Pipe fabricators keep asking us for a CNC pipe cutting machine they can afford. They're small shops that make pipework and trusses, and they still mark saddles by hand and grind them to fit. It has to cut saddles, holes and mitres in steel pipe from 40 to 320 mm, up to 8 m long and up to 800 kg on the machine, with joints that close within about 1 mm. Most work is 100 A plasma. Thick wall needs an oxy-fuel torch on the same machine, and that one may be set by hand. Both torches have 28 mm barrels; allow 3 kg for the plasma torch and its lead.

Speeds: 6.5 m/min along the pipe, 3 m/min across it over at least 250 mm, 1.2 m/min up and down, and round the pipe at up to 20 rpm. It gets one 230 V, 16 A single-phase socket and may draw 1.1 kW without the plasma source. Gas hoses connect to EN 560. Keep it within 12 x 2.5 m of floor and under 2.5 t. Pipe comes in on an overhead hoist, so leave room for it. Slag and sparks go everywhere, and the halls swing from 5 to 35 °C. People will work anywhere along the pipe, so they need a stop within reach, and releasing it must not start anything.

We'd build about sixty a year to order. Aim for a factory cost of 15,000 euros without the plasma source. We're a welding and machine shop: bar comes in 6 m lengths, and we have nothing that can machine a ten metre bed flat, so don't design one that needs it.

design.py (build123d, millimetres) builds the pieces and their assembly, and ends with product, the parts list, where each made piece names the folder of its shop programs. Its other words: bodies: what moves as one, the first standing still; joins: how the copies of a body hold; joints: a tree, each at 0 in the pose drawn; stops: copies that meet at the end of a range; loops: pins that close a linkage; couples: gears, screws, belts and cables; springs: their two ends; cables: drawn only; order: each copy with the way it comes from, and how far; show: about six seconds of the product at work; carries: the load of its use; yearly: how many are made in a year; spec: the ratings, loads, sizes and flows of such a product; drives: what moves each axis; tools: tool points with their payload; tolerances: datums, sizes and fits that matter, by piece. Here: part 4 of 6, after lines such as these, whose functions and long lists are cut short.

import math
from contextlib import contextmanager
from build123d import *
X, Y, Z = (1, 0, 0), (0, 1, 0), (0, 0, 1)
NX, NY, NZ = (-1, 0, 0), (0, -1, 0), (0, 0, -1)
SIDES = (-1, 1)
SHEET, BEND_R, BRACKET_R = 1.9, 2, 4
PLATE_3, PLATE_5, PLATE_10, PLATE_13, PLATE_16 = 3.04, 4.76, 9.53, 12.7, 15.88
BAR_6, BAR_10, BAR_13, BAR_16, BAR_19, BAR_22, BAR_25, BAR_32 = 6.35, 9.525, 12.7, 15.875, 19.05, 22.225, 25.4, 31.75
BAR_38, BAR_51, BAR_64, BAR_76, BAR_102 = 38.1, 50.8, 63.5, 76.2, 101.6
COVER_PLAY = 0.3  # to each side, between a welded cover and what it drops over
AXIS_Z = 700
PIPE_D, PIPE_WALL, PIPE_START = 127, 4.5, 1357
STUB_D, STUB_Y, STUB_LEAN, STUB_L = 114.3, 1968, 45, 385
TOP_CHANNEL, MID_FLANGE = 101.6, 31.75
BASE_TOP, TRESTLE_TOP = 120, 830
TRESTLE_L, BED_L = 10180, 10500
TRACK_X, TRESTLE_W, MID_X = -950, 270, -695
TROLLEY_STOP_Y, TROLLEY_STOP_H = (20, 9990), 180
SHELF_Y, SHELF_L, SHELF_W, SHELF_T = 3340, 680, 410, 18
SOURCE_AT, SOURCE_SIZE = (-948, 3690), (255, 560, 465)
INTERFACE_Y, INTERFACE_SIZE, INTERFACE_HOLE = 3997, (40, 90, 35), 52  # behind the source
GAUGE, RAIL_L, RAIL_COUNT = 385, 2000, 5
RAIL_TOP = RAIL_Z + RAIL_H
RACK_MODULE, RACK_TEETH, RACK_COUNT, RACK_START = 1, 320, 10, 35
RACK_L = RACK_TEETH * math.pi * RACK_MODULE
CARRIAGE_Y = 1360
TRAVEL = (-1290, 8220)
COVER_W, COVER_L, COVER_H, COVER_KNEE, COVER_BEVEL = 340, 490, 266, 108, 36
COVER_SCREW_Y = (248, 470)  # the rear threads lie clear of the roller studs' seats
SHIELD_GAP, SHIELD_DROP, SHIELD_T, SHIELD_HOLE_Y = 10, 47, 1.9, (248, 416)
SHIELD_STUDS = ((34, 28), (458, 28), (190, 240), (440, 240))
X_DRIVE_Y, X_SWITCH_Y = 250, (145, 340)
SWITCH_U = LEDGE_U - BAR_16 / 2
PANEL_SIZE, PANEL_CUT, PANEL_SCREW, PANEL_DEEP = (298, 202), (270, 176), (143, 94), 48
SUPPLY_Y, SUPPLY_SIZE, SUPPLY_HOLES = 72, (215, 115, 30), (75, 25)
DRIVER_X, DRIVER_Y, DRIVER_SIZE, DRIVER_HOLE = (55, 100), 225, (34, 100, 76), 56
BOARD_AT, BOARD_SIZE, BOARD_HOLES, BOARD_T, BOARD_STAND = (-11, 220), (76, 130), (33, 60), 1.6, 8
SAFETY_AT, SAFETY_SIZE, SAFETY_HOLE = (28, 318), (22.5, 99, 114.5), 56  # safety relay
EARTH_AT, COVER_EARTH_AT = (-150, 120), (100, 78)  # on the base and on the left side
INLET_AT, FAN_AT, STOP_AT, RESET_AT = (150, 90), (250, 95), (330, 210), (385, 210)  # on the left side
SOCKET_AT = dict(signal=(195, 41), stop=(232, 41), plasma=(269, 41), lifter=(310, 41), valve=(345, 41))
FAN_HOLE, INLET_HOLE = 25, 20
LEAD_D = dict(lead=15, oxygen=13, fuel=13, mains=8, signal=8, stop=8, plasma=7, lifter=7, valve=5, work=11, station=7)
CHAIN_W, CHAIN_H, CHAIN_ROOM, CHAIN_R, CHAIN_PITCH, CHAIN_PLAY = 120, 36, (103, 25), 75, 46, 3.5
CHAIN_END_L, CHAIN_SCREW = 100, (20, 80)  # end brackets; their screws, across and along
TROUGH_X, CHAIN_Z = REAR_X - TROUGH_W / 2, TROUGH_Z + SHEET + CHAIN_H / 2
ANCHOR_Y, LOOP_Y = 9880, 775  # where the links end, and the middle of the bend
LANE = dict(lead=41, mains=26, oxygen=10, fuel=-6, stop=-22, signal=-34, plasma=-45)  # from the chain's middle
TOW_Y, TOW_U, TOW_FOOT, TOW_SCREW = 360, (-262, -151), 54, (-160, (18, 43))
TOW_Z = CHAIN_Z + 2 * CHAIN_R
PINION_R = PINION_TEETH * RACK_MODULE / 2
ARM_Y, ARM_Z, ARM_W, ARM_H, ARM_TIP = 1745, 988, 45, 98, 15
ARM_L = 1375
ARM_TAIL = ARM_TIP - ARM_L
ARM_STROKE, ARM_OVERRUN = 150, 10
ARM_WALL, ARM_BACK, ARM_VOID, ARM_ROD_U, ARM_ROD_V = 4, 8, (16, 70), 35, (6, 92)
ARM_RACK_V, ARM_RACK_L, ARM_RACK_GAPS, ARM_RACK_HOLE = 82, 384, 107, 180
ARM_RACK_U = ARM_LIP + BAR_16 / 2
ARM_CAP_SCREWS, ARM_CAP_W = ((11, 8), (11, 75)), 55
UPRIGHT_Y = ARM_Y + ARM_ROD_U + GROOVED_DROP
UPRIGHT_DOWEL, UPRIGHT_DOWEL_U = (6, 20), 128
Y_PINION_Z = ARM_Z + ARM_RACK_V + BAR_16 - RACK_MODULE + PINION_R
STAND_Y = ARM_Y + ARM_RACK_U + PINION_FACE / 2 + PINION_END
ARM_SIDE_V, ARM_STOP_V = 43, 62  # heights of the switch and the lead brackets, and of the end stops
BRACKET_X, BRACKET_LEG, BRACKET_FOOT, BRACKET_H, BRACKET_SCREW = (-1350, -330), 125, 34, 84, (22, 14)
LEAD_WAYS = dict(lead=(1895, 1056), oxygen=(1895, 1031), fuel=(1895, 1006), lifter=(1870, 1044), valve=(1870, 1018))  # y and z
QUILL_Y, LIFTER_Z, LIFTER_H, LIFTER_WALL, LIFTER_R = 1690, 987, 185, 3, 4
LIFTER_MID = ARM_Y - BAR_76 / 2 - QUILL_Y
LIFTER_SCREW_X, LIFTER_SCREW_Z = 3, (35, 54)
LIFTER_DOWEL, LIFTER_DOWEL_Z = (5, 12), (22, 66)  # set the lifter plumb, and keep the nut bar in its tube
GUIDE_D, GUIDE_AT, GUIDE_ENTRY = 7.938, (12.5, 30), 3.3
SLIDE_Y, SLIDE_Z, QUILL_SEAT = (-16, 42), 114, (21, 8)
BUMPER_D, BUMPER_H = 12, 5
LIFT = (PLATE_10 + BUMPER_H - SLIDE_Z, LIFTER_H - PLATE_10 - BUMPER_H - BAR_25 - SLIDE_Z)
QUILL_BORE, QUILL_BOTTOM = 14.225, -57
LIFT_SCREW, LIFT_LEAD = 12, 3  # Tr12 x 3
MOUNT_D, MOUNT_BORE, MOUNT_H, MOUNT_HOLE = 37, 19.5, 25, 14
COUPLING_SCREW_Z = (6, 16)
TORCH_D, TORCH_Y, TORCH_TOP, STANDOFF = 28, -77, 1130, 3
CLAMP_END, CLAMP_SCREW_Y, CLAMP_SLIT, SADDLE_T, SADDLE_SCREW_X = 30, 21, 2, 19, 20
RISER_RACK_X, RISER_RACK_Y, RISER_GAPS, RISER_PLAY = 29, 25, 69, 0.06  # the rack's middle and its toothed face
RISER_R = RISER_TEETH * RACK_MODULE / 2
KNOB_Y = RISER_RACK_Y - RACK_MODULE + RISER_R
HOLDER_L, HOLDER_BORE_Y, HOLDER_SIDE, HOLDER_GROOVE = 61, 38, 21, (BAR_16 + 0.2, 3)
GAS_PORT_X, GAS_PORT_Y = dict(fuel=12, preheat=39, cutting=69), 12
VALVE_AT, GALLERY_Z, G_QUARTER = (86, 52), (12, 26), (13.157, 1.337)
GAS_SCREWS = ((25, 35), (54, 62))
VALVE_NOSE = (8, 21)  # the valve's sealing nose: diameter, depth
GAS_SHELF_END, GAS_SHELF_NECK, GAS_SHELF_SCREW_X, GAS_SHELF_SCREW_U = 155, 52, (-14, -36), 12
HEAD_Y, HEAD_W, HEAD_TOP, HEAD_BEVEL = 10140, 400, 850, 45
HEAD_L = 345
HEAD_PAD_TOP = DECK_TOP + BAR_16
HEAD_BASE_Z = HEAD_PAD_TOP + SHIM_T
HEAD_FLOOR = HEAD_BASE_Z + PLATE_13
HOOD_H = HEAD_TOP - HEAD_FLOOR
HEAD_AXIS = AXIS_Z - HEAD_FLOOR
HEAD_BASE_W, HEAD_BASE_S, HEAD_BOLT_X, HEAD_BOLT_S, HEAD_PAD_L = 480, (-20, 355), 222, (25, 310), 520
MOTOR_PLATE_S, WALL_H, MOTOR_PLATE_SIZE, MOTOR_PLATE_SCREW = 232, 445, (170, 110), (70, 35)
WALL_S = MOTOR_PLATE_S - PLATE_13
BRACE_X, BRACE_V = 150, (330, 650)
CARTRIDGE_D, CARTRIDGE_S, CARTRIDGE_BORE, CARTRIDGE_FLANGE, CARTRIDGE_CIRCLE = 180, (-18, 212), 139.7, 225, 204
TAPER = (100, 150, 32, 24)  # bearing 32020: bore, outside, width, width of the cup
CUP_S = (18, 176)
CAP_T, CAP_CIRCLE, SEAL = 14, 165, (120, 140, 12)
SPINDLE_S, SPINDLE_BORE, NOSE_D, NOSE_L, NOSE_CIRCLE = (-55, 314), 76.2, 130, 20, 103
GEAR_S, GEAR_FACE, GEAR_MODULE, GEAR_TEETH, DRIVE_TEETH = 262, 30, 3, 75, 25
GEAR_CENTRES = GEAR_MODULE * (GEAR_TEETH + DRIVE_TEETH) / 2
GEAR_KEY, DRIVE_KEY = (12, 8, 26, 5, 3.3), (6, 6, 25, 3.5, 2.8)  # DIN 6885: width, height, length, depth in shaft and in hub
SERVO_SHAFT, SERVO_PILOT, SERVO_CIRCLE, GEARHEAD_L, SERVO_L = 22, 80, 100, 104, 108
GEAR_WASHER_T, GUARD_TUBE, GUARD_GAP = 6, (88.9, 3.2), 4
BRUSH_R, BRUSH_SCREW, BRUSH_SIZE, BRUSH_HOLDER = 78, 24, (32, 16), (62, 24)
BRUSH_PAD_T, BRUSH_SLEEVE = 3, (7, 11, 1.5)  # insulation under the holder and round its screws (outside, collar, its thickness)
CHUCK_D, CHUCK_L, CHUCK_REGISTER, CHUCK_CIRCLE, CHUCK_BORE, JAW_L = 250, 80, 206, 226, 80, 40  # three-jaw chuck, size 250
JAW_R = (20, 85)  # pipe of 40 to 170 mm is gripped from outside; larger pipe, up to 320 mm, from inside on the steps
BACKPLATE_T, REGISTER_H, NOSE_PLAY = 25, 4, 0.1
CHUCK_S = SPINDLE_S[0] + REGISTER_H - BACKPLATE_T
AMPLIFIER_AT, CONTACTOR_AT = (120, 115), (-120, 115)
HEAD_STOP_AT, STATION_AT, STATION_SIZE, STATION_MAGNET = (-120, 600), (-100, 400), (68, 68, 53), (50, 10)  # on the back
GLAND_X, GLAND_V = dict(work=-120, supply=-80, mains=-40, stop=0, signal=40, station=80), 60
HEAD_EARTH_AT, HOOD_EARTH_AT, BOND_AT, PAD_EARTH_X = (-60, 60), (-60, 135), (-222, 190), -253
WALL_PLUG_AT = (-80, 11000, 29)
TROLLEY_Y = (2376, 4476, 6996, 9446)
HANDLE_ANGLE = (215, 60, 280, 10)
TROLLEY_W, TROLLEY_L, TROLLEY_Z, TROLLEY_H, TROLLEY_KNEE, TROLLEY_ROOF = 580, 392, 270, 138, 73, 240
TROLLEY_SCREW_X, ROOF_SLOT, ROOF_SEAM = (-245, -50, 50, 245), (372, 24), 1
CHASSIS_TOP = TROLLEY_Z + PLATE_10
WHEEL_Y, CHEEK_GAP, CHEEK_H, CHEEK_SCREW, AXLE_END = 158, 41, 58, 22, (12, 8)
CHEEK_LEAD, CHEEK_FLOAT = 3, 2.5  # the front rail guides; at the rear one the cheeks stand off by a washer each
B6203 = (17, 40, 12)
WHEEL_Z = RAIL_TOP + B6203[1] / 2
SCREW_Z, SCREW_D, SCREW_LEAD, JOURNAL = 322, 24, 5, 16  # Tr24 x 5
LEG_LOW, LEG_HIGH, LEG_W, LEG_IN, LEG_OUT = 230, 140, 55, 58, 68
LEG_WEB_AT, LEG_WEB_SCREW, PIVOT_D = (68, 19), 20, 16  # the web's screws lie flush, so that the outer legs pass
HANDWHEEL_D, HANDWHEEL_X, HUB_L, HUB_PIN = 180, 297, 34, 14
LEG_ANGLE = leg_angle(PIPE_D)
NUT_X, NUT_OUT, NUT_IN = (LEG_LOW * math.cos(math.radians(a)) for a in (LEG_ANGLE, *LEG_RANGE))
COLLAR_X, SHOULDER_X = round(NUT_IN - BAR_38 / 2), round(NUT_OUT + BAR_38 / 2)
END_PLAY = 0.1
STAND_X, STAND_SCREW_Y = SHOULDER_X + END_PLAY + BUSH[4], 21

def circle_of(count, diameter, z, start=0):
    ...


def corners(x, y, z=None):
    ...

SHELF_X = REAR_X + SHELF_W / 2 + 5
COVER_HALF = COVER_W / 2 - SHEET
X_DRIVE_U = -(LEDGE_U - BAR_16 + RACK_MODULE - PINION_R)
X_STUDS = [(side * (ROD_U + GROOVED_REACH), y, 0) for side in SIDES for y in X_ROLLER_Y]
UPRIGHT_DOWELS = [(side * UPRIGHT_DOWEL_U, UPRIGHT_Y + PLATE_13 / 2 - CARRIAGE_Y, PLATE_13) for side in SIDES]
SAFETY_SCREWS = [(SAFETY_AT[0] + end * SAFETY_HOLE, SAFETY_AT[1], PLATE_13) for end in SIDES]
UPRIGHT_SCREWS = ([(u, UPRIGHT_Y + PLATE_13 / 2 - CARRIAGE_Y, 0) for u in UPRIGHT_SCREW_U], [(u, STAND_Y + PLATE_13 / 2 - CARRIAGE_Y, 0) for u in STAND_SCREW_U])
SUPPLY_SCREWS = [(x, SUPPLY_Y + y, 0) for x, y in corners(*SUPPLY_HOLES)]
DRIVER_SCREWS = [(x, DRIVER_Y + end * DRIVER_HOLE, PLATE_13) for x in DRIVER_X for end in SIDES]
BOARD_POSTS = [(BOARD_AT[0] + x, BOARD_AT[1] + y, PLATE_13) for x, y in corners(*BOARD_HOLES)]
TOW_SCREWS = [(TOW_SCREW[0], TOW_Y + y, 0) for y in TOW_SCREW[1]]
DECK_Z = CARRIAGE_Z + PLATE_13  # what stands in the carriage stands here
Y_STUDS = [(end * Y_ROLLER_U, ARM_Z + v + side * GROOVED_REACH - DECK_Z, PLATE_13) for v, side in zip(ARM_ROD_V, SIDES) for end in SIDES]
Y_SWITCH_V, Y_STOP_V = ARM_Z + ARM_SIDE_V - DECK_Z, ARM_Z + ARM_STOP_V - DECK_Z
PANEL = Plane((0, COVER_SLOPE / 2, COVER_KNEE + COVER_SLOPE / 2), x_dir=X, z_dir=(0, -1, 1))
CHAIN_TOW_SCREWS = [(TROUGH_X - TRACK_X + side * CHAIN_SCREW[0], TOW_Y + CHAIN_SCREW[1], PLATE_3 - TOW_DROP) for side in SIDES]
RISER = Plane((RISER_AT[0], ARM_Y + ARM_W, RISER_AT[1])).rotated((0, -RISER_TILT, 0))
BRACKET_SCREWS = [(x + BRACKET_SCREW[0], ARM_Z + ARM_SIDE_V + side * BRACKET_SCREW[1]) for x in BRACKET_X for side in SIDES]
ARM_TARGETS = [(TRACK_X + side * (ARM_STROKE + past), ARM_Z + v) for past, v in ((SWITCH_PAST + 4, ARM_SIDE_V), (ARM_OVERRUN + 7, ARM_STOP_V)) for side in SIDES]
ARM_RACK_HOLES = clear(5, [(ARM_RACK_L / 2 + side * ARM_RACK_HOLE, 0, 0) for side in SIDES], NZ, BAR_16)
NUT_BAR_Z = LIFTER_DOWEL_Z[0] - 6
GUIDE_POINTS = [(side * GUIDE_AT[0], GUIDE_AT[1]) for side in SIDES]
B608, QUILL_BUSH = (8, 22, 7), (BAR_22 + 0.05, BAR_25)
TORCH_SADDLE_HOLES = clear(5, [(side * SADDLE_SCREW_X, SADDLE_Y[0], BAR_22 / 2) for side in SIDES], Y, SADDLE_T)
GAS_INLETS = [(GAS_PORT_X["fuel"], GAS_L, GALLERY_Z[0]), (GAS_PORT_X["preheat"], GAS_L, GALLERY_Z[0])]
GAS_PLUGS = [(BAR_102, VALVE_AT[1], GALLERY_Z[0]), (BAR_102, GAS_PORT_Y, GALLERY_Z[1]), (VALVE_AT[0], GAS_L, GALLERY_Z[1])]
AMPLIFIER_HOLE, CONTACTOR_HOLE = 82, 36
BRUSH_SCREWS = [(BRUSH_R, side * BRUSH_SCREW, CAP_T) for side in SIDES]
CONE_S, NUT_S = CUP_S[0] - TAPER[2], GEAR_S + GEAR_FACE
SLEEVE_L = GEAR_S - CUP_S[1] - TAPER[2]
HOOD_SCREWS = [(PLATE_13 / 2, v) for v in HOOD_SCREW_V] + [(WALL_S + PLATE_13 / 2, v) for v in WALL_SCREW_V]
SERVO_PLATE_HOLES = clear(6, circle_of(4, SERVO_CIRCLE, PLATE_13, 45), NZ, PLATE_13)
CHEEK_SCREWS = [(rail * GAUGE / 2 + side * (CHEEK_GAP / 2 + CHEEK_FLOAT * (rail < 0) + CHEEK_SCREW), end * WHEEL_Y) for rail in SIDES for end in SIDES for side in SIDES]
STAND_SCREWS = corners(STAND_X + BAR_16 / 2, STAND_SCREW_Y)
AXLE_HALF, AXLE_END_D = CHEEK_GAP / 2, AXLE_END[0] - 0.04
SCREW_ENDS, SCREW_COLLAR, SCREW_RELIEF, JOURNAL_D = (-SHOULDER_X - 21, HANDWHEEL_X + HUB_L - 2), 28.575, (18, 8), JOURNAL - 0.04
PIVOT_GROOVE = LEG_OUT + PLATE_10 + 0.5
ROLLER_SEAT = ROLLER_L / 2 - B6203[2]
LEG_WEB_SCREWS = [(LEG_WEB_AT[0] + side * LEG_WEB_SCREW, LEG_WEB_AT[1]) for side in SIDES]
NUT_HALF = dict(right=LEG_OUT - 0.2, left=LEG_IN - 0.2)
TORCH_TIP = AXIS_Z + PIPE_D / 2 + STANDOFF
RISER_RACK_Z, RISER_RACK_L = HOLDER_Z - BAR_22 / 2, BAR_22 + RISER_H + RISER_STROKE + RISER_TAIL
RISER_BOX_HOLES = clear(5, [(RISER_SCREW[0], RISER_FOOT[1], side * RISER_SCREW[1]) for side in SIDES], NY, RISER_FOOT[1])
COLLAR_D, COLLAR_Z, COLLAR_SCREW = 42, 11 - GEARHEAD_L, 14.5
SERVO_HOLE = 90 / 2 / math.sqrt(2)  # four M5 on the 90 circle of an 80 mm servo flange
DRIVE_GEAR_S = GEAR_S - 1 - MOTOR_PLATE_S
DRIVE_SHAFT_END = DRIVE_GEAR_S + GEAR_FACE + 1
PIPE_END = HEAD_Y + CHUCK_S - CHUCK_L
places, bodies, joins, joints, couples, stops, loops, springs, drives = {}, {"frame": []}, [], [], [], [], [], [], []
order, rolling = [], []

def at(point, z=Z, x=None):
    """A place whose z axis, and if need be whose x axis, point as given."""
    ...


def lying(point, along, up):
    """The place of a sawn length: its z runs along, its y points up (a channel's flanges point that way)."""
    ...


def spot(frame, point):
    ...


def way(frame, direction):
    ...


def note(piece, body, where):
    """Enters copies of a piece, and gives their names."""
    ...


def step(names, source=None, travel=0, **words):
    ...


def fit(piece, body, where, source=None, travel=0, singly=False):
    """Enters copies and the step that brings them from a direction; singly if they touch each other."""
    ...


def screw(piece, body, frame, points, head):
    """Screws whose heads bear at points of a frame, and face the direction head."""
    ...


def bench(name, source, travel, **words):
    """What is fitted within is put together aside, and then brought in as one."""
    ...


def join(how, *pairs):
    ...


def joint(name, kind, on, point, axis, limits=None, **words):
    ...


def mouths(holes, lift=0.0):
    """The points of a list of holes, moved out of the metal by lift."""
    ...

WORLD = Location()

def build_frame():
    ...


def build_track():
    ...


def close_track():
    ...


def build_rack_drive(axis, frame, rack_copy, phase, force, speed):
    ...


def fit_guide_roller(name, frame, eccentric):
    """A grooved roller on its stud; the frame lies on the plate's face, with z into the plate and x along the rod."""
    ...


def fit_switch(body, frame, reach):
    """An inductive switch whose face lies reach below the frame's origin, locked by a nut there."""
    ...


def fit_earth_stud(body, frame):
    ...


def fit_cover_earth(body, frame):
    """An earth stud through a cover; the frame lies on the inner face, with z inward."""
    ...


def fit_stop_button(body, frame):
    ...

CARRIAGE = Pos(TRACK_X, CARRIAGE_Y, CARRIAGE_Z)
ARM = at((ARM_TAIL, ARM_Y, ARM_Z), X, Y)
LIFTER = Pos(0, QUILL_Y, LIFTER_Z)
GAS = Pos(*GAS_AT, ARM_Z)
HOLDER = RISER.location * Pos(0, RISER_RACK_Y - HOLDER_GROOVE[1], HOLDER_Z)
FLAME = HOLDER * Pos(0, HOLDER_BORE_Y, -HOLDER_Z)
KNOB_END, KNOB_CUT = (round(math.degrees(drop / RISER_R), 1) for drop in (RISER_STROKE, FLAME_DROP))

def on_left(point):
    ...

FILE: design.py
def build_carriage(racks):
    body = "carriage"
    upright = at((TRACK_X, UPRIGHT_Y + PLATE_13, DECK_Z), NY, X)
    with bench("carriage", NY, CARRIAGE_Y + COVER_L + 20):
        fit("Carriage base", body, [CARRIAGE])
        for k, point in enumerate(X_STUDS, 1):
            fit_guide_roller(f"travel roller {k}", CARRIAGE * at(point, Z, Y), point[0] > 0)
        with bench("arm guide", Z, 20):
            plate, = fit("Arm upright", body, [upright])
            dowels = fit("Upright dowel", body, [CARRIAGE * Pos(x, y, z - UPRIGHT_DOWEL[1] / 2) for x, y, z in UPRIGHT_DOWELS], NZ, 15)
            join("press", *[(dowel, plate) for dowel in dowels])
            for k, point in enumerate(Y_STUDS, 1):
                fit_guide_roller(f"arm roller {k}", upright * at(point, NZ, X), point[1] < Y_SWITCH_V)
            fit_switch(body, upright * at((0, Y_SWITCH_V, 0), NZ), PLATE_13 + 1)
        fit("Motor stand", body, [at((TRACK_X, STAND_Y + PLATE_13, DECK_Z), NY, X)], Z, 20)
        screw("Cap screw M6x25", body, CARRIAGE, sum(UPRIGHT_SCREWS, []), NZ)
        fit("Tow bracket", body, [CARRIAGE], NZ, 20)
        screw("Button screw, thread lock, M5x12", body, CARRIAGE * Pos(0, 0, -PLATE_3), TOW_SCREWS, NZ)
        fit_earth_stud(body, CARRIAGE * Pos(*EARTH_AT, PLATE_13))
        for y in X_SWITCH_Y:
            fit_switch(body, CARRIAGE * Pos(SWITCH_U, y, PLATE_13), PLATE_13 + 5.5)
        fit("Power supply", body, [CARRIAGE * Pos(0, SUPPLY_Y, PLATE_13)], Z, 40)
        screw("Cap screw M4x16", body, CARRIAGE, SUPPLY_SCREWS, NZ)
        fit("Stepper driver", body, [CARRIAGE * Pos(x, DRIVER_Y, PLATE_13) for x in DRIVER_X], Z, 90)
        screw("Cap screw M4x12", body, CARRIAGE * Pos(0, 0, 3), DRIVER_SCREWS, Z)
        fit("Board standoff", body, [CARRIAGE * Pos(*p) for p in BOARD_POSTS], Z, 12)
        fit("Relay board", body, [CARRIAGE * Pos(*BOARD_AT, PLATE_13 + BOARD_STAND)], Z, 90)
        screw("Button screw, thread lock, M3x6", body, CARRIAGE * Pos(0, 0, BOARD_STAND + BOARD_T), BOARD_POSTS, Z)
    joints.append({"name": "travel", "type": "slide", "on": "frame", "moves": body, "at": spot(CARRIAGE, (0, COVER_L / 2, 0)), "axis": list(Y), "range": list(TRAVEL)})
    for name, point, axis in rolling:
        joint(name, "hinge", body, point, axis)
    screw("Button screw, thread lock, M5x8", body, CARRIAGE, CHAIN_TOW_SCREWS, Z)
    close_track()
    run = CARRIAGE_Y + X_DRIVE_Y - RACK_START
    off_gap = run % (math.pi * RACK_MODULE) - math.pi * RACK_MODULE / 2
    build_rack_drive("travel", CARRIAGE * Pos(X_DRIVE_U, X_DRIVE_Y, PLATE_13), racks[int(run // RACK_L)], math.degrees(off_gap / PINION_R), 300, 6500 / 60)
    fit("Safety relay", body, [CARRIAGE * Pos(*SAFETY_AT, PLATE_13) * Rot(0, 0, 90)], Z, 200)
    screw("Cap screw M4x12", body, CARRIAGE * Pos(0, 0, 3), SAFETY_SCREWS, Z)

    with bench("arm", X, TRACK_X - ARM_TAIL + COVER_W / 2 + 20):
        beam, = fit("Arm beam", "arm", [ARM])
        join("crimp", *[(rod, beam) for rod in fit("Arm rod", "arm", [ARM * Pos(ARM_ROD_U, v, 0) for v in ARM_ROD_V], X, ARM_L + 10)])
        rack_frame = Pos(TRACK_X - ARM_RACK_L / 2, ARM_Y + ARM_RACK_U, ARM_Z + ARM_RACK_V + BAR_16)
        arm_rack, = fit("Arm rack", "arm", [rack_frame], Z, 20)
        screw("Cap screw M5x25", "arm", rack_frame, mouths(ARM_RACK_HOLES), Z)
        screw("Bright screw M5x12", "arm", WORLD, [(x, ARM_Y + ARM_W, z) for x, z in ARM_TARGETS], Y)
    fit("Washer M6", body, [upright * at((0, Y_STOP_V, 0), NZ)], Y, 10)
    screw("Stop screw M6x20", body, upright, [(0, Y_STOP_V, -1.6)], NZ)
    joint("arm", "slide", body, (TRACK_X, ARM_Y + ARM_ROD_U, ARM_Z + ARM_H / 2), X, (-ARM_STROKE, ARM_STROKE))
    build_rack_drive("arm", at((TRACK_X, STAND_Y, Y_PINION_Z), NY, Z), arm_rack, 0, 150, 3000 / 60)

    panel = CARRIAGE * PANEL.location
    with bench("carriage cover", Z, COVER_H + 20):
        cover, = fit("Carriage cover", body, [CARRIAGE])
        join("weld", (cover, *fit("Left side", body, [CARRIAGE * at((-COVER_W / 2, 0, 0), X, Y)], NX, 20)), (cover, *fit("Right side", body, [CARRIAGE * at((COVER_HALF, 0, 0), X, Y)], X, 20)))
        fit("Shield spacer", body, [CARRIAGE * at((COVER_W / 2, *p), X) for p in SHIELD_STUDS], X, 20)
        screw("Button screw, thread lock, M4x6", body, CARRIAGE, [(COVER_HALF, *p) for p in SHIELD_STUDS], NX)
        fit("Fan", body, [CARRIAGE * at((-COVER_HALF, *FAN_AT), X, Y)], X, 30)
        screw("Button screw, thread lock, M4x10", body, on_left(FAN_AT), corners(FAN_HOLE, FAN_HOLE, 0), Z)
        inlet, = fit("Mains inlet", body, [on_left(INLET_AT)], NX, 35)
        screw("Button screw, thread lock, M3x8", body, on_left(INLET_AT), [(side * INLET_HOLE, 0, 3) for side in SIDES], Z)
        fit("Nut M3", body, [on_left(INLET_AT) * at((side * INLET_HOLE, 0, -SHEET), NZ) for side in SIDES], X, 10)
        fit_cover_earth(body, CARRIAGE * at((-COVER_HALF, *COVER_EARTH_AT), X, NZ))
        for lead, point in SOCKET_AT.items():
            fit(f"{lead.capitalize()} socket", body, [on_left(point) * Pos(0, 0, -SHEET)], X, 20)
        fit("Socket nut", body, [on_left(p) for p in SOCKET_AT.values()], NX, 15)
        fit_stop_button(body, on_left(STOP_AT))
        fit("Reset button", body, [on_left(RESET_AT)], NX, 50)
        fit("Stop button ring", body, [on_left(RESET_AT) * at((0, 0, -SHEET), NZ)], X, 50)
        step(sum((note(piece, body, [panel]) for piece in ("Controller", "Controller keys", "Controller face", "Controller display")), []), way(panel, Z), PANEL_DEEP + 10)
        screw("Button screw, thread lock, M4x10", body, panel, corners(*PANEL_SCREW, 3), Z)
        step(note("Nut M4", body, [panel * at(p, NZ) for p in corners(*PANEL_SCREW, -SHEET)]), path=[way(panel, (0, 0, -40)), [0, 0, -COVER_H]])
    for side in SIDES:
        screw("Button screw, thread lock, M4x10", body, CARRIAGE, [(side * COVER_W / 2, y, PLATE_13 / 2) for y in COVER_SCREW_Y], (side, 0, 0))
    shield = CARRIAGE * at((COVER_W / 2 + SHIELD_GAP, 0, 0), X, Y)
    fit("Heat shield", body, [shield], X, ARM_TIP - TRACK_X - COVER_W / 2 + 10)
    screw("Button screw, thread lock, M4x6", body, shield, [(*p, SHIELD_T) for p in SHIELD_STUDS], Z)
    join("press", (*fit("Mains plug", body, [on_left(INLET_AT) * Pos(0, -12, 3)], NX, 20), inlet))  # it is pushed in by hand and latches
    for lead, point in SOCKET_AT.items():
        fit(f"{lead.capitalize()} plug", body, [on_left(point) * Pos(0, 0, 5.5 - SHEET)], NX, 12)

def build_arm_end():
    body = "arm"
    for z, face, out in ((-PLATE_5, -PLATE_5, NZ), (ARM_L, ARM_L + PLATE_5, Z)):
        fit("Arm cap", body, [ARM * Pos(0, 0, z)], way(ARM, out), 20)
        screw("Cap screw M5x16", body, ARM, [(*p, face) for p in ARM_CAP_SCREWS], out)
    brackets = fit("Lead bracket", body, [Pos(x, ARM_Y + ARM_W, ARM_Z + ARM_SIDE_V) for x in BRACKET_X], Y, 20)
    screw("Button screw, thread lock, M5x12", body, WORLD, [(x, ARM_Y + ARM_W + PLATE_3, z) for x, z in BRACKET_SCREWS], Y)
    for lead, point in LEAD_WAYS.items():
        join("snap", *zip(fit(f"Grommet {LEAD_D[lead]} mm", body, [at((x, *point), X) for x in BRACKET_X], NX, 16), brackets))

    with bench("lifter tube", NY, 20):
        housing, = fit("Lifter tube", body, [LIFTER * Pos(0, LIFTER_MID, PLATE_10)])
        nut_bar, = fit("Nut bar", body, [Pos(LIFTER_SCREW_X, ARM_Y - LIFTER_WALL - BAR_6 / 2, LIFTER_Z + NUT_BAR_Z)], NZ, 80)
        dowels = fit("Lifter dowel", body, [at((LIFTER_SCREW_X, ARM_Y + ARM_WALL, LIFTER_Z + z), NY) for z in LIFTER_DOWEL_Z], Y, 15)
        join("press", *[(dowel, piece) for dowel in dowels for piece in (housing, nut_bar)])
    fit("Cap screw M6x16", body, [at((LIFTER_SCREW_X, ARM_Y + ARM_WALL, LIFTER_Z + z), Y) for z in LIFTER_SCREW_Z], Y, ARM_W + 20)
    top, head = LIFTER * Pos(0, 0, LIFTER_H), LIFTER * Pos(0, 0, LIFTER_H - PLATE_10)
    with bench("lifter core", Z, LIFTER_H - QUILL_BOTTOM + 10):
        plate, = fit("Lifter head", body, [head])
        seat = [top * Pos(0, 0, -B608[2])]
        outer, inner = step(note("Lift bearing outer ring", body, seat) + note("Lift bearing inner ring", "lift screw", seat), Z, 12)
        lead_screw, = fit("Lead screw", "lift screw", [LIFTER], NZ, 30)
        join("press", (outer, plate), (inner, lead_screw))
        fit("Lift coupling", "lift screw", [top], Z, 15)
        fit("Motor mount", body, [top], Z, 30)
        face = top * Pos(0, 0, MOUNT_H)
        motor = step(note("Lift motor", body, [face]) + note("Lift motor shaft", "lift screw", [face * Rot(0, 0, -90)]) + note("Lift encoder", body, [face]), Z, 20)
        screw("Cap screw M3x40", body, head, [(side * MOUNT_HOLE, 0, 0) for side in SIDES], NZ)
        fit("Set screw, thread lock, M3x5", "lift screw", [top * at((0, -r - 5, z), NY) for r, z in zip((B608[0] / 2, 2.5), COUPLING_SCREW_Z)], NY, 22)
        rods = fit("Guide rod", body, [LIFTER * Pos(*p, PLATE_10 - GUIDE_ENTRY) for p in GUIDE_POINTS], NZ, 20)
        screw("Button screw, thread lock, M4x16", body, top, [(*p, 0) for p in GUIDE_POINTS], Z)
        fit_switch(body, top * Pos(0, GUIDE_AT[1], 0), PLATE_10 + 0.8)
        upper = fit("Bumper ring", body, [head * Pos(*p, -BUMPER_H) for p in GUIDE_POINTS], NZ, LIFTER_H)
        with bench("lift slide", NZ, SLIDE_Z + BAR_25):
            slide, = fit("Lift slide", "lift", [LIFTER * Pos(0, 0, SLIDE_Z)])
            quill, = fit("Quill", "lift", [LIFTER * Pos(0, 0, QUILL_BOTTOM)], NZ, 15)
            join("press", (quill, slide))
            screw("Dark screw M4x6", "lift", LIFTER, [(0, GUIDE_AT[1], SLIDE_Z + BAR_25)], Z)  # steel, for the switch to sense
        lower = fit("Bumper ring", body, [LIFTER * Pos(*p, PLATE_10) for p in GUIDE_POINTS], NZ, 14)
        join("press", *zip(upper + lower, rods * 2))
    with bench("lifter foot", NZ, 20 - QUILL_BOTTOM):
        foot, = fit("Lifter foot", body, [LIFTER])
        join("press", (*fit("Quill bush", body, [LIFTER], Z, 15), foot))
    screw("Button screw, thread lock, M4x16", body, LIFTER, [(*p, 0) for p in GUIDE_POINTS], NZ)
    joint("lift", "slide", body, spot(LIFTER, (0, 0, SLIDE_Z)), Z, LIFT, after={"travel": -500})  # clear of the pipe's end
    stops.extend({"joint": "lift", "at": end, "between": [slide, rings[0]]} for end, rings in zip(LIFT, (lower, upper)))
    joint("lift screw", "hinge", body, spot(top, (0, 0, 0)), NZ)
    couples.append({"follows": "lift screw", "drive": "lift", "ratio": 360 / LIFT_LEAD, "between": [lead_screw, slide]})
    drives.append({"joint": "lift", "by": motor[:2], "rated": 100, "peak": 250, "speed": 20, "brake": False})

    clamp_frame = LIFTER * Pos(0, 0, QUILL_BOTTOM)
    clamp, = fit("Torch clamp", "lift", [clamp_frame], NZ, 30)
    torch = [Pos(0, QUILL_Y + TORCH_Y, TORCH_TIP)]
    barrel, *_ = step(sum((note(piece, "lift", torch) for piece in ("Torch barrel", "Torch sleeve", "Torch cup", "Torch guard", "Torch ohmic tab")), []), NY, 40)
    screw("Bright screw M5x45", "lift", clamp_frame, [(BAR_51 / 2, CLAMP_SCREW_Y, BAR_22 / 2)], X)
    saddle, = fit("Torch saddle", "lift", [clamp_frame], NY, 30)
    screw("Bright screw M5x30", "lift", clamp_frame, mouths(TORCH_SADDLE_HOLES), NY)
    join("clamp", (clamp, quill), (clamp, barrel), (saddle, barrel))

    shelf = Pos(0, ARM_Y, ARM_Z - PLATE_5)
    with bench("gas block", None, 0, path=[[0, 0, -2], [80, 0, 0]]):
        fit("Gas block", body, [GAS])
        screw("Gallery plug, thread sealant for oxygen, M8x6", body, GAS, GAS_PLUGS[:2], X)
        screw("Gallery plug, thread sealant for oxygen, M8x6", body, GAS, GAS_PLUGS[2:], Y)
        for piece, point in zip(("Fuel hose tail", "Oxygen hose tail"), GAS_INLETS):
            fit(piece, body, [GAS * at(point, Y)], Y, 12)
        for piece, gas in (("Fuel arrestor", "fuel"), ("Oxygen arrestor", "preheat"), ("Oxygen arrestor", "cutting")):
            fit(piece, body, [GAS * Pos(GAS_PORT_X[gas], GAS_PORT_Y, BAR_38) * Rot(0, 0, 30)], Z, 12)
        valve = [GAS * Pos(*VALVE_AT, BAR_38)]
        step(note("Oxygen valve", body, valve) + note("Oxygen valve coil", body, valve), Z, VALVE_NOSE[1] + 4)
        fit("Gas shelf", body, [shelf], NZ, 10)
        screw("Bright screw M5x12", body, GAS, [(*p, -PLATE_5) for p in GAS_SCREWS], NZ)
    screw("Bright screw M5x12", body, shelf, [(x, GAS_SHELF_SCREW_U, 0) for x in GAS_SHELF_SCREW_X], NZ)

    riser = RISER.location
    box, = note("Riser box", body, [riser])
    column, = note("Riser rack", "riser", [riser * at((RISER_RACK_X, RISER_RACK_Y, RISER_RACK_Z), Y, Z)])
    knob, = note("Riser knob", "riser knob", [riser * at((0, KNOB_Y, 0), X, NY) * Rot(0, 0, -math.degrees((RISER_RACK_Z + RISER_RACK_L / 2) / RISER_R))])
    step([box, column, knob], Y, 20)
    screw("Cap screw M5x16", body, riser, mouths(RISER_BOX_HOLES), Y)
    holder, = fit("Torch holder", "riser", [HOLDER], Y, 30)
    screw("Holder screw, thread lock, M6x70", "riser", HOLDER, [(RISER_RACK_X, HOLDER_L, 0)], Y)
    fit("Flame torch", "riser", [FLAME], way(FLAME, Z), 160)
    screw("Cap screw M6x16", "riser", HOLDER, [(0, HOLDER_BORE_Y + TORCH_D / 2 + 16, 0)], Y)
    joint("riser knob", "hinge", body, spot(riser, (RISER_RACK_X, KNOB_Y, 0)), way(riser, X), (0, KNOB_END), holds_by=[box, knob], after={"travel": -600})  # clear of the pipe's end
    joint("riser", "slide", body, spot(riser, (RISER_RACK_X, RISER_RACK_Y - BAR_16 / 2, 0)), way(riser, NZ))
    couples.append({"follows": "riser", "drive": "riser knob", "ratio": math.radians(RISER_R), "between": [column, knob], "unit": True})
    stops.extend({"joint": "riser knob", "at": end, "between": [piece, box]} for end, piece in ((0, holder), (KNOB_END, column)))


UNLOADED = {"chuck": 90, "pipe": PIPE_END}  # jaws and scissors run through their ranges only without a pipe
SPINDLE = at((0, HEAD_Y, AXIS_Z), Y, Z)
HOUSING = at((0, HEAD_Y, HEAD_FLOOR), Y, NX)
SERVO = SPINDLE * Pos(-GEAR_CENTRES, 0, MOTOR_PLATE_S)


def build_headstock():
    body, floor, glands = "frame", Pos(0, HEAD_Y, HEAD_FLOOR), HOUSING * Pos(0, 0, HEAD_L - COVER_PLAY - PLATE_3)
    fit("Shim pack", body, [at((side * HEAD_BOLT_X, HEAD_Y + s, HEAD_PAD_TOP), Z, (-side, 0, 0)) for side in SIDES for s in HEAD_BOLT_S], Z, 20)
    with bench("headstock housing", Z, 60):
        base, = fit("Headstock base", body, [Pos(0, HEAD_Y, HEAD_BASE_Z)])
        front, = fit("Headstock front", body, [HOUSING], Z, 30)
        wall, = fit("Headstock wall", body, [HOUSING * Pos(0, 0, WALL_S)], Z, 30)
        braces = fit("Headstock brace", body, [HOUSING * at((side * BRACE_X + PLATE_10 / 2, 0, PLATE_13), NX, Z) for side in SIDES], Z, 400)
        entry, = fit("Gland plate", body, [glands], Z, 30)
        join("weld", (front, base), (wall, base), (entry, base), *[(brace, plate) for brace in braces for plate in (front, wall)])
    for piece, (x, s), hole, fastener, side in (("Servo drive", AMPLIFIER_AT, AMPLIFIER_HOLE, "Bright screw M5x12", X), ("Contactor", CONTACTOR_AT, CONTACTOR_HOLE, "Cap screw M4x12", NX)):
        fit(piece, body, [floor * Pos(x, s, 0)], side, 160)
        screw(fastener, body, floor, [(x, s + end * hole, 3) for end in SIDES], Z)
    for stud in (Pos(*HEAD_EARTH_AT, 0), Pos(*BOND_AT, 0), Pos(PAD_EARTH_X, HEAD_BOLT_S[1], HEAD_PAD_TOP - HEAD_FLOOR) * Rot(0, 0, 180)):
        fit_earth_stud(body, floor * stud)
    fit("Cable gland", body, [glands * Pos(-x, GLAND_V, PLATE_3) for x in GLAND_X.values()], Y, 15)
    fit("Gland nut", body, [glands * at((-x, GLAND_V, 0), NZ) for x in GLAND_X.values()], NY, 12)
    bolts = [(side * HEAD_BOLT_X, s, 0) for side in SIDES for s in HEAD_BOLT_S]
    fit("Washer M12", body, [floor * Pos(*p) for p in bolts], Z, 10)
    screw("Cap screw M12x30", body, floor * Pos(0, 0, 2.5), bolts, Z)

    def bearing(frame, source, travel):
        return step(note("Spindle bearing cup", body, [frame]) + note("Spindle bearing cone", "chuck", [frame]), source, travel)

    def cap(name, frame, source, travel):
        with bench(name, source, travel):
            piece, = fit("Bearing cap", body, [frame])
            join("press", (*fit("Shaft seal", body, [frame * Pos(0, 0, CAP_T - SEAL[2])], way(frame, Z), 15), piece))

    front_cap, rear_cap = SPINDLE * at((0, 0, CARTRIDGE_S[0]), NZ, X), SPINDLE * Pos(0, 0, CARTRIDGE_S[1])
    with bench("spindle", NY, SPINDLE_S[1] + 10):
        cartridge, = fit("Spindle cartridge", body, [SPINDLE])
        front_cup, front_cone = bearing(SPINDLE * at((0, 0, CUP_S[0]), NZ, X), NY, CUP_S[0] - CARTRIDGE_S[0] + 10)  # a tube presses on the cup's rim alone
        cap("front cap", front_cap, NY, 20)
        screw("Cap screw M6x25", body, front_cap, circle_of(4, CAP_CIRCLE, CAP_T, 45), Z)
        spindle, = fit("Spindle", "chuck", [SPINDLE], NY, SPINDLE_S[1] - CARTRIDGE_S[0] + CAP_T + 10)  # a tube through the cartridge's open rear backs the cone
        rear_cup, _ = bearing(SPINDLE * Pos(0, 0, CUP_S[1]), Y, SPINDLE_S[1] - CUP_S[1] + 10)
        join("press", (front_cone, spindle), (front_cup, cartridge), (rear_cup, cartridge))
        fit("Seal sleeve", "chuck", [SPINDLE * Pos(0, 0, GEAR_S - SLEEVE_L)], Y, 120)
        cap("rear cap", rear_cap, Y, 120)
        screw("Cap screw M6x25", body, rear_cap, circle_of(4, CAP_CIRCLE, CAP_T, 45), Z)
    screw("Cap screw M10x30", body, SPINDLE, circle_of(6, CARTRIDGE_CIRCLE, CARTRIDGE_S[0]), NZ)
    fit("Brush pad", body, [rear_cap * Pos(0, 0, CAP_T)], Z, 40)
    holder = [rear_cap * Pos(0, 0, CAP_T + BRUSH_PAD_T)]
    step(note("Brush holder", body, holder) + note("Brush", body, holder), Z, 40)
    face = rear_cap * Pos(0, 0, BRUSH_PAD_T + BRUSH_HOLDER[1])
    fit("Insulating sleeve", body, [face * Pos(*p) for p in BRUSH_SCREWS], Y, 30)
    screw("Brush screw, thread lock, M5x35", body, face * Pos(0, 0, BRUSH_SLEEVE[2]), BRUSH_SCREWS, Z)

    with bench("servo", Y, GEARHEAD_L + SERVO_L + 20):
        _, reducer_in, reducer_out = step(note("Reducer", body, [SERVO]) + note("Reducer input", "servo rotor", [SERVO]) + note("Reducer output", "drive gear", [SERVO]))
        flange = SERVO * Pos(0, 0, -GEARHEAD_L)
        motor = step(note("Servo motor", body, [flange]) + note("Servo shaft", "servo rotor", [flange]), NY, 45)
        screw("Cap screw M5x20", body, flange, corners(SERVO_HOLE, SERVO_HOLE, -8), NZ)
        fit("Cap screw M5x16", "servo rotor", [SERVO * at((COLLAR_SCREW, 5, COLLAR_Z), Y)], way(SERVO, Y), 60)
        join("clamp", (reducer_in, motor[1]))
        fit("Servo plate", body, [SERVO], Y, 70)
        screw("Cap screw M6x25", body, SERVO, mouths(SERVO_PLATE_HOLES), Z)
        fit("Drive key", "drive gear", [SERVO * at((SERVO_SHAFT / 2 - DRIVE_KEY[3], 0, DRIVE_GEAR_S + GEAR_FACE / 2), X, Z)], Z, 10)
        pinion, = fit("Drive gear", "drive gear", [SERVO * Pos(0, 0, DRIVE_GEAR_S)], Y, 40)
        fit("Gear washer", "drive gear", [SERVO * Pos(0, 0, DRIVE_SHAFT_END + 1)], Y, 10)
        screw("Gear screw, thread lock, M8x20", "drive gear", SERVO, [(0, 0, DRIVE_SHAFT_END + 1 + GEAR_WASHER_T)], Z)
    plate_screws = corners(*MOTOR_PLATE_SCREW[::-1], PLATE_13)
    fit("Washer M8", body, [SERVO * Pos(*p) for p in plate_screws], Y, 10)
    screw("Cap screw M8x25", body, SERVO * Pos(0, 0, 1.6), plate_screws, Z)
    fit("Spindle key", "chuck", [SPINDLE * at((TAPER[0] / 2 - GEAR_KEY[3], 0, GEAR_S + GEAR_FACE / 2 - 1), X, Z)], Z, 15)
    gear, = fit("Spindle gear", "chuck", [SPINDLE * Pos(0, 0, GEAR_S)], Y, 60)
    fit("Spindle nut", "chuck", [SPINDLE * Pos(0, 0, NUT_S)], Y, 30)

    back = HOUSING * Pos(0, 0, HEAD_L)
    with bench("hood", Z, HOOD_H + 10):
        hood, = fit("Headstock hood", body, [HOUSING])
        sheet, = fit("Headstock back", body, [back], Y, 20)
        guard, = fit("Spindle guard", body, [back * at((0, HEAD_AXIS, 0), NZ)], NY, 20)
        join("weld", (hood, sheet), (guard, sheet))
        fit_stop_button(body, back * Pos(*HEAD_STOP_AT, SHEET))
        fit_cover_earth(body, back * at((*HOOD_EARTH_AT, 0), NZ, Y))
    for side in SIDES:
        screw("Button screw, thread lock, M5x12", body, floor, [(side * HEAD_W / 2, s, v) for s, v in HOOD_SCREWS], (side, 0, 0))
    parked = back * Pos(*STATION_AT, SHEET + STATION_MAGNET[1])  # its lead reaches the whole bed, and it is stuck on beside the handwheel that is being worked
    magnet, *_ = step(note("Stop station magnet", body, [parked]) + note("Stop station", body, [parked]) + note("Stop station head", body, [parked * Pos(0, 0, STATION_SIZE[2])]), Y, 20)
    join("magnet", (magnet, sheet))
    nose = SPINDLE * Pos(0, 0, CHUCK_S)
    fit("Backplate", "chuck", [nose], NY, 20)
    screw("Countersunk screw M8x40", "chuck", nose, circle_of(6, NOSE_CIRCLE, -REGISTER_H, 30), NZ)
    ways = {f"jaw {k + 1}": nose * Rot(0, 0, 120 * k) for k in range(3)}
    chuck, *jaws = step(note("Chuck", "chuck", [nose]) + [note("Chuck jaw", name, [frame])[0] for name, frame in ways.items()], NY, 20)
    screw("Cap screw M12x90", "chuck", nose, circle_of(3, CHUCK_CIRCLE, 13 - CHUCK_L, 60), NZ)

    joint("chuck", "hinge", body, spot(SPINDLE, (0, 0, sum(CUP_S) / 2)), Y)
    for (name, frame), jaw in zip(ways.items(), jaws):  # the chuck's scroll moves all three alike
        joint(name, "slide", "chuck", spot(frame, (PIPE_D / 2, 0, -CHUCK_L)), way(frame, X), [r - PIPE_D / 2 for r in JAW_R], holds_by=[jaw, chuck], after=UNLOADED)
    for name in ("drive gear", "servo rotor"):
        joint(name, "hinge", body, spot(SERVO, (0, 0, 0)), Y)
    couples.append({"follows": "drive gear", "drive": "chuck", "ratio": -GEAR_TEETH / DRIVE_TEETH, "between": [pinion, gear]})
    couples.append({"follows": "servo rotor", "drive": "drive gear", "ratio": 20, "between": [reducer_in, reducer_out], "unit": True})
    drives.append({"joint": "chuck", "by": motor, "rated": 120, "peak": 300, "speed": 120, "brake": False})


def build_trolley(index):
    y0, n = TROLLEY_Y[index], index + 1
    body, wheel, frame = f"trolley {n}", f"handwheel {n}", Pos(0, TROLLEY_Y[index], 0)
    shaft = frame * at((0, 0, SCREW_Z), X, Y) * Rot(0, 0, HANDLE_ANGLE[index])
    pivot = (0, y0, SCREW_Z + LEG_LOW * math.sin(math.radians(LEG_ANGLE)))
    legs = {pair: at(pivot, NY, X) * Rot(0, 0, angle) for pair, angle in (("inner", LEG_ANGLE), ("outer", 180 - LEG_ANGLE))}
    hands = (("Left-hand nut", "inner", -1, LEG_IN, NUT_HALF["left"]), ("Right-hand nut", "outer", 1, LEG_OUT, NUT_HALF["right"]))
    turns = [round((NUT_X - x) / SCREW_LEAD * 360, 1) for x in (SHOULDER_X + END_PLAY - BAR_38 / 2, COLLAR_X + BAR_38 / 2)]
    joint(body, "slide", "frame", (0, y0, RAIL_TOP), Y, lifts_off=True)
    joint(wheel, "hinge", body, spot(shaft, (0, 0, 0)), X, turns, holds_by=[f"Right-hand nut-{n}", f"Scissor screw-{n}"], after=UNLOADED)  # the trapezoidal thread locks itself
    with bench(body, Z, 80):
        fit("Trolley chassis", body, [frame * Pos(0, 0, TROLLEY_Z)])
        for k, (x, y) in enumerate(corners(GAUGE / 2, WHEEL_Y)):
            name, axle = f"wheel {n}{'abcd'[k]}", frame * at((x, y, WHEEL_Z), X)
            with bench(name, NZ, 20):
                pin, = fit("Wheel axle", body, [axle])
                seat = [axle * Pos(0, 0, -B6203[2] / 2)]
                inner, _ = step(note("Bearing inner ring", body, seat) + note("Bearing outer ring", name, seat), X, 40)
                join("press", (inner, pin))
                fit("Wheel spacer", body, [axle * Pos(0, 0, B6203[2] / 2)], X, 30)
                for side in SIDES:
                    if x < 0:
                        fit("Washer M12", body, [axle * at((0, 0, side * AXLE_HALF), (0, 0, side))], (side, 0, 0), 15)
                    fit("Wheel cheek", body, [frame * at((x + side * (AXLE_HALF + CHEEK_FLOAT * (x < 0)), y, TROLLEY_Z), Z, (side, 0, 0))], (side, 0, 0), 15)
            joint(name, "hinge", body, spot(axle, (0, 0, 0)), NX)
        screw("Cap screw M8x20", body, frame, [(*p, CHASSIS_TOP) for p in CHEEK_SCREWS], Z)
        with bench(f"screw {n}", Z, 20):
            spindle, = fit("Scissor screw", wheel, [shaft])
            for piece, pair, side, _, _ in hands:
                out, nut_body = (side, 0, 0), f"{pair} nut {n}"
                nut, = fit(piece, nut_body, [frame * Pos(side * NUT_X, 0, SCREW_Z)], out, SCREW_ENDS[1] - NUT_X + BAR_38)
                with bench(f"{pair} stand {n}", out, SCREW_ENDS[1] - SHOULDER_X + 10):
                    stand, = fit("Screw stand", body, [frame * lying((side * (STAND_X + BAR_16 / 2), 0, CHASSIS_TOP), Z, out)])
                    bush, = fit("Screw bush", body, [frame * at((side * STAND_X, 0, SCREW_Z), (-side, 0, 0))], (-side, 0, 0), 20)
                    join("press", (bush, stand))
                joint(nut_body, "slide", body, (side * NUT_X, y0, SCREW_Z), (-side, 0, 0))
                couples.append({"follows": nut_body, "drive": wheel, "ratio": SCREW_LEAD / 360, "between": [nut, spindle], "left": side < 0})
            stops.extend({"joint": wheel, "at": end, "between": [nut, stop]} for end, stop in zip(turns, (bush, spindle)))
        screw("Cap screw M8x20", body, frame, [(*p, TROLLEY_Z) for p in STAND_SCREWS], NZ)
        for _, pair, side, gap, half in hands:
            name = f"{pair} legs {n}"
            for end in SIDES:
                fit(f"{pair.capitalize()} leg", name, [legs[pair] * Pos(0, 0, gap if end < 0 else -gap - PLATE_10)], (0, end, 0), 20)
                fit("Foot screw, thread lock", f"{pair} nut {n}", [at((side * NUT_X, y0 + end * half, SCREW_Z), (0, end, 0))], (0, end, 0), 30)
            joint(name, "hinge", f"{pair} nut {n}", (side * NUT_X, y0, SCREW_Z), (0, side, 0))
        loops.append({"between": [f"outer legs {n}", f"inner legs {n}"], "at": list(pivot), "axis": list(Y)})
        covers = []
        for side, piece, x in ((-1, "Trolley end", -TROLLEY_W / 2), (1, "Handwheel end", TROLLEY_W / 2 - SHEET)):
            with bench(f"{piece.lower()} {n}", (side, 0, 0), TROLLEY_W / 2 + 10):
                covers += fit("Trolley cover", body, [frame * at((0, 0, TROLLEY_Z), Z, (side, 0, 0))])
                join("weld", (covers[-1], *fit(piece, body, [frame * at((x, 0, TROLLEY_Z), X, Y)], (side, 0, 0), 20)))
        for end in SIDES:
            screw("Button screw, thread lock, M4x10", body, frame, [(x, end * TROLLEY_L / 2, TROLLEY_Z + PLATE_10 / 2) for x in TROLLEY_SCREW_X], (0, end, 0))
        fit("Pivot pin", f"outer legs {n}", [legs["outer"]], NY, 2 * PIVOT_GROOVE + 15)
        for end in SIDES:
            fit("Circlip", f"outer legs {n}", [at((0, y0 + end * (PIVOT_GROOVE + 0.05), pivot[2]), (0, end, 0))], (0, end, 0), 8)
        fit("Leg web", f"inner legs {n}", [legs["inner"] * Pos(*LEG_WEB_AT, -LEG_IN)], Z, 200)
        for end in SIDES:
            screw("Countersunk screw M6x20", f"inner legs {n}", legs["inner"], [(*p, end * (LEG_IN + PLATE_10)) for p in LEG_WEB_SCREWS], (0, 0, end))
        for _, pair, _, gap, _ in hands:
            name, tip = f"{pair} roller {n}", legs[pair] * Pos(LEG_HIGH, 0, 0)
            with bench(name, Z, 80):
                size = "Long" if pair == "outer" else "Short"
                axle, = fit(f"{size} roller axle", f"{pair} legs {n}", [tip])
                roller, = fit("Roller", name, [tip], Y, 130)
                for end in SIDES:
                    seat = [tip * at((0, 0, end * ROLLER_SEAT), (0, 0, end))]
                    inner, outer = step(note("Bearing inner ring", f"{pair} legs {n}", seat) + note("Bearing outer ring", name, seat), (0, -end, 0), 40)
                    join("press", (inner, axle), (outer, roller))
                    fit(f"{size} roller spacer", f"{pair} legs {n}", [seat[0] * Pos(0, 0, B6203[2])], (0, -end, 0), 25)
            for end in SIDES:
                screw("Button screw, thread lock, M8x20", f"{pair} legs {n}", tip, [(0, 0, end * (gap + PLATE_10))], (0, 0, end))
            joint(name, "hinge", f"{pair} legs {n}", spot(tip, (0, 0, 0)), Y)
        hub, = fit("Handwheel", wheel, [shaft * Pos(0, 0, HANDWHEEL_X)], X, 40)
        pin, = fit("Spring pin", wheel, [shaft * at((0, -14, HANDWHEEL_X + HUB_PIN), Y)], way(shaft, Y), 35)
        join("press", (pin, hub))
    return covers[0]


def build_machine():
    rail_ends = build_frame()
    racks = build_track()
    build_headstock()
    row = [rail_ends[0], *[build_trolley(k) for k in range(len(TROLLEY_Y))], rail_ends[1]]
    middles = [TROLLEY_STOP_Y[0] + MID_FLANGE - TROLLEY_L / 2, *TROLLEY_Y, TROLLEY_STOP_Y[1] + TROLLEY_L / 2]
    for k, y in enumerate(TROLLEY_Y, 1):  # each trolley runs from one neighbour to the other
        limits = [middles[k + end] - end * TROLLEY_L - y for end in SIDES]
        next(j for j in joints if j["name"] == f"trolley {k}")["range"] = limits
        stops.extend({"joint": f"trolley {k}", "at": limit, "between": [row[k], row[k + end]]} for limit, end in zip(limits, SIDES))
    build_carriage(racks)
    build_arm_end()
    shelf, = fit("Source shelf", "frame", [lying((SHELF_X, SHELF_Y, BASE_TOP + SHELF_T / 2), Y, Z)], NX, SHELF_W + 20)
    interface = Pos(SOURCE_AT[0], INTERFACE_Y, BASE_TOP + SHELF_T) * Rot(0, 0, 90)
    fit("Plasma interface", "frame", [interface], Z, 40)
    screw("Cap screw M4x30", "frame", interface, [(0, end * INTERFACE_HOLE, 3) for end in SIDES], Z)
    for piece, z in (("Wide washer M4", 0), ("Nut M4", 1)):
        fit(piece, "frame", [interface * at((0, end * INTERFACE_HOLE, -SHELF_T - z), NZ) for end in SIDES], NZ, 15)
    source = Pos(*SOURCE_AT, BASE_TOP + SHELF_T)
    case, *_ = step(note("Plasma source", "frame", [source]) + note("Plasma source end", "frame", [source, source * Rot(0, 0, 180)]), path=[[0, 0, 5], [430, 0, 0], [0, 0, 1200]])
    join("rests", (shelf, "Back beam-1"), (shelf, "Middle beam-1"), (case, shelf))
    fit("Wall plug", "frame", [at(WALL_PLUG_AT, NY)], Z, 60)
    pipe, = fit("Sample pipe", "pipe", [at((0, 0, AXIS_Z), Y, Z)], NY, PIPE_END + 10)
    stub, = fit("Sample stub", "pipe", [at((0, STUB_Y, AXIS_Z), Y, Z)], Z, 80)
    joint("pipe", "slide", "chuck", (0, PIPE_END, AXIS_Z), NY, (0, PIPE_END), comes_out=True, holds_by=["Chuck jaw-1", pipe], after={"chuck": 90})  # it is hoisted on and off
    join("weld", (stub, pipe))  # tacked


build_machine()


# ---------------------------------------------------------------- cables and hoses
#
# 230 V, 16 A from the wall plug to the breaker in the headstock. From there:
#   230 V, 4 A through the contactor to the servo drive; the servo motor has a power cable and an encoder cable
#   230 V, 1.5 A along the trailing mains cable to the carriage's fused inlet and its power supply
# 24 V, 8.8 A from the power supply to the relay board (fuse 7.5 A, wires 1.5 mm2). From there:
#   0.6 A to the controller (fuse 2 A); 0.5 A to the fan, the safety relay, the contactor's coil and the plasma interface (fuse 1 A)
#   through the safety relay's first contact and a soft start (5 A of inrush) 2 x 1.5 A to the stepper drivers, 1.5 A to the lift motor's
#   bridge, which limits its current, and 0.3 A to the oxygen valve and the relays for it and for the torch (fuse 1 A)
# Stop circuit: two channels, each through the carriage's button, the trailing stop cable, the headstock's button and the stop station, to the safety relay.
#   Its second contact holds the headstock's contactor, whose mirror contact lies in the reset circuit; its third is the controller's stop input.
#   A stop ends the program and opens the controller's outputs. Releasing the button does nothing; the reset button restores power, and only the start key starts.
# Each stepper driver takes step and direction from the controller and gives its motor 3 A a phase. The controller pulses the lift motor's bridge.
# The limit switches of travel and arm go to the controller; the lifter's switch and encoder go there through the lifter cable.
# The trailing signal cable (shielded pairs) carries the servo's step, direction and alarm.
# The plasma interface, at the source, divides the arc voltage by 50 and isolates it (6 V at most), and senses the touch of the torch's shield on the pipe
#   by a wire in the torch lead's sleeve. The trailing plasma cable (shielded pairs) carries these two, the start contact, arc established and 24 V.
# The plasma source drives 100 A and air through the torch lead; the current returns by pipe, chuck, spindle, the insulated brush and the work lead.
# Earth goes from the breaker's terminals to studs on the headstock's base and hood and on to the bed, and from the inlet to the carriage's base and cover.
# Wires that end on a cover are 300 mm longer than drawn, so that it can be set aside
# Oxygen and fuel gas come from the bulkhead unions along the trailing hoses (6.3 bore) to the gas block.
# The chain's lids snap open, so each lead is laid in with its plugs on; it is tied to the combs of both end brackets.

cables = []
BLACK, GREY, WHITE, EARTH = "#232a36 rubber", "grey plastic", "#e8e6dc plastic", "#9fc22a plastic"
HOSE = dict(oxygen="#1668d8 rubber", fuel="#d42a48 rubber")


def on(body, *points, frame=WORLD):
    return [(body, Vector(spot(frame, point))) for point in points]

def cable(d, finish, *runs, radius=None):
    """A cable along straight runs between corners; each corner is rounded to the radius, by default 5 d, or less where its two runs are too short."""
    carriers, points = zip(*sum(runs, []))
    legs = [b - a for a, b in zip(points, points[1:])]
    bends = [0, *[math.tan(math.radians(a.get_angle(b)) / 2) for a, b in zip(legs, legs[1:])], 0]
    through = [(carriers[0], points[0], legs[0])]
    for k in range(1, len(legs)):
        if bends[k] < 0.01:
            through.append((carriers[k], points[k], legs[k]))
            continue
        r = min(radius or 5 * d, *[0.98 * legs[j].length / (bends[j] + bends[j + 1]) for j in (k - 1, k)])
        through += [(carriers[k], points[k] + leg.normalized() * (side * r * bends[k]), leg) for side, leg in zip(SIDES, legs[k - 1:k + 1])]
    through.append((carriers[-1], points[-1], legs[-1]))
    cables.append({"d": d, "finish": finish, "through": [[body, [round(v, 2) for v in point], [round(v, 4) for v in leg.normalized()]] for body, point, leg in through]})


RISER_Y = TRESTLE_L + 70
LANE_X = {lead: TROUGH_X + x for lead, x in LANE.items()}
SOURCE_FACE = SOURCE_AT[1] + SOURCE_SIZE[1] / 2
HEAD = Pos(0, HEAD_Y, HEAD_FLOOR)
PLUG_X = TRACK_X - COVER_W / 2 - 37  # where the cables leave the carriage's plugs


def trailing(lead):
    """Through the energy chain, from its fixed end to the carriage."""
    x, bend = LANE_X[lead], LOOP_Y - CHAIN_R
    return on("frame", (x, ANCHOR_Y + CHAIN_END_L, CHAIN_Z)) + on("carriage", (x, bend, CHAIN_Z), (x, bend, TOW_Z), (x, CARRIAGE_Y + TOW_Y + CHAIN_END_L, TOW_Z))


def up_to_trough(lead):
    return on("frame", (LANE_X[lead], RISER_Y, LEAD_D[lead] / 2), (LANE_X[lead], RISER_Y, CHAIN_Z))


def through_brackets(lead):
    return on("arm", *[(x, *LEAD_WAYS[lead]) for x in BRACKET_X])


def round_the_tail(lead, y):
    """From under the carriage in a slack loop to the arm's tail, and along the arm."""
    x, tail = LANE_X[lead], BRACKET_X[0] - 140
    return on("carriage", (x, y, TOW_Z)) + on("arm", (tail, y, LEAD_WAYS[lead][1]), (tail, *LEAD_WAYS[lead])) + through_brackets(lead)


def out_of_headstock(lead, reach, x):
    """From inside through a gland, down to the floor and across to the trestle."""
    gland, y, z = GLAND_X[lead], HEAD_Y + HEAD_L + reach, LEAD_D[lead] / 2
    return on("frame", (gland, HEAD_Y + HEAD_L, HEAD_FLOOR + GLAND_V), (gland, y, HEAD_FLOOR + GLAND_V), (gland, y, z), (x, y, z))
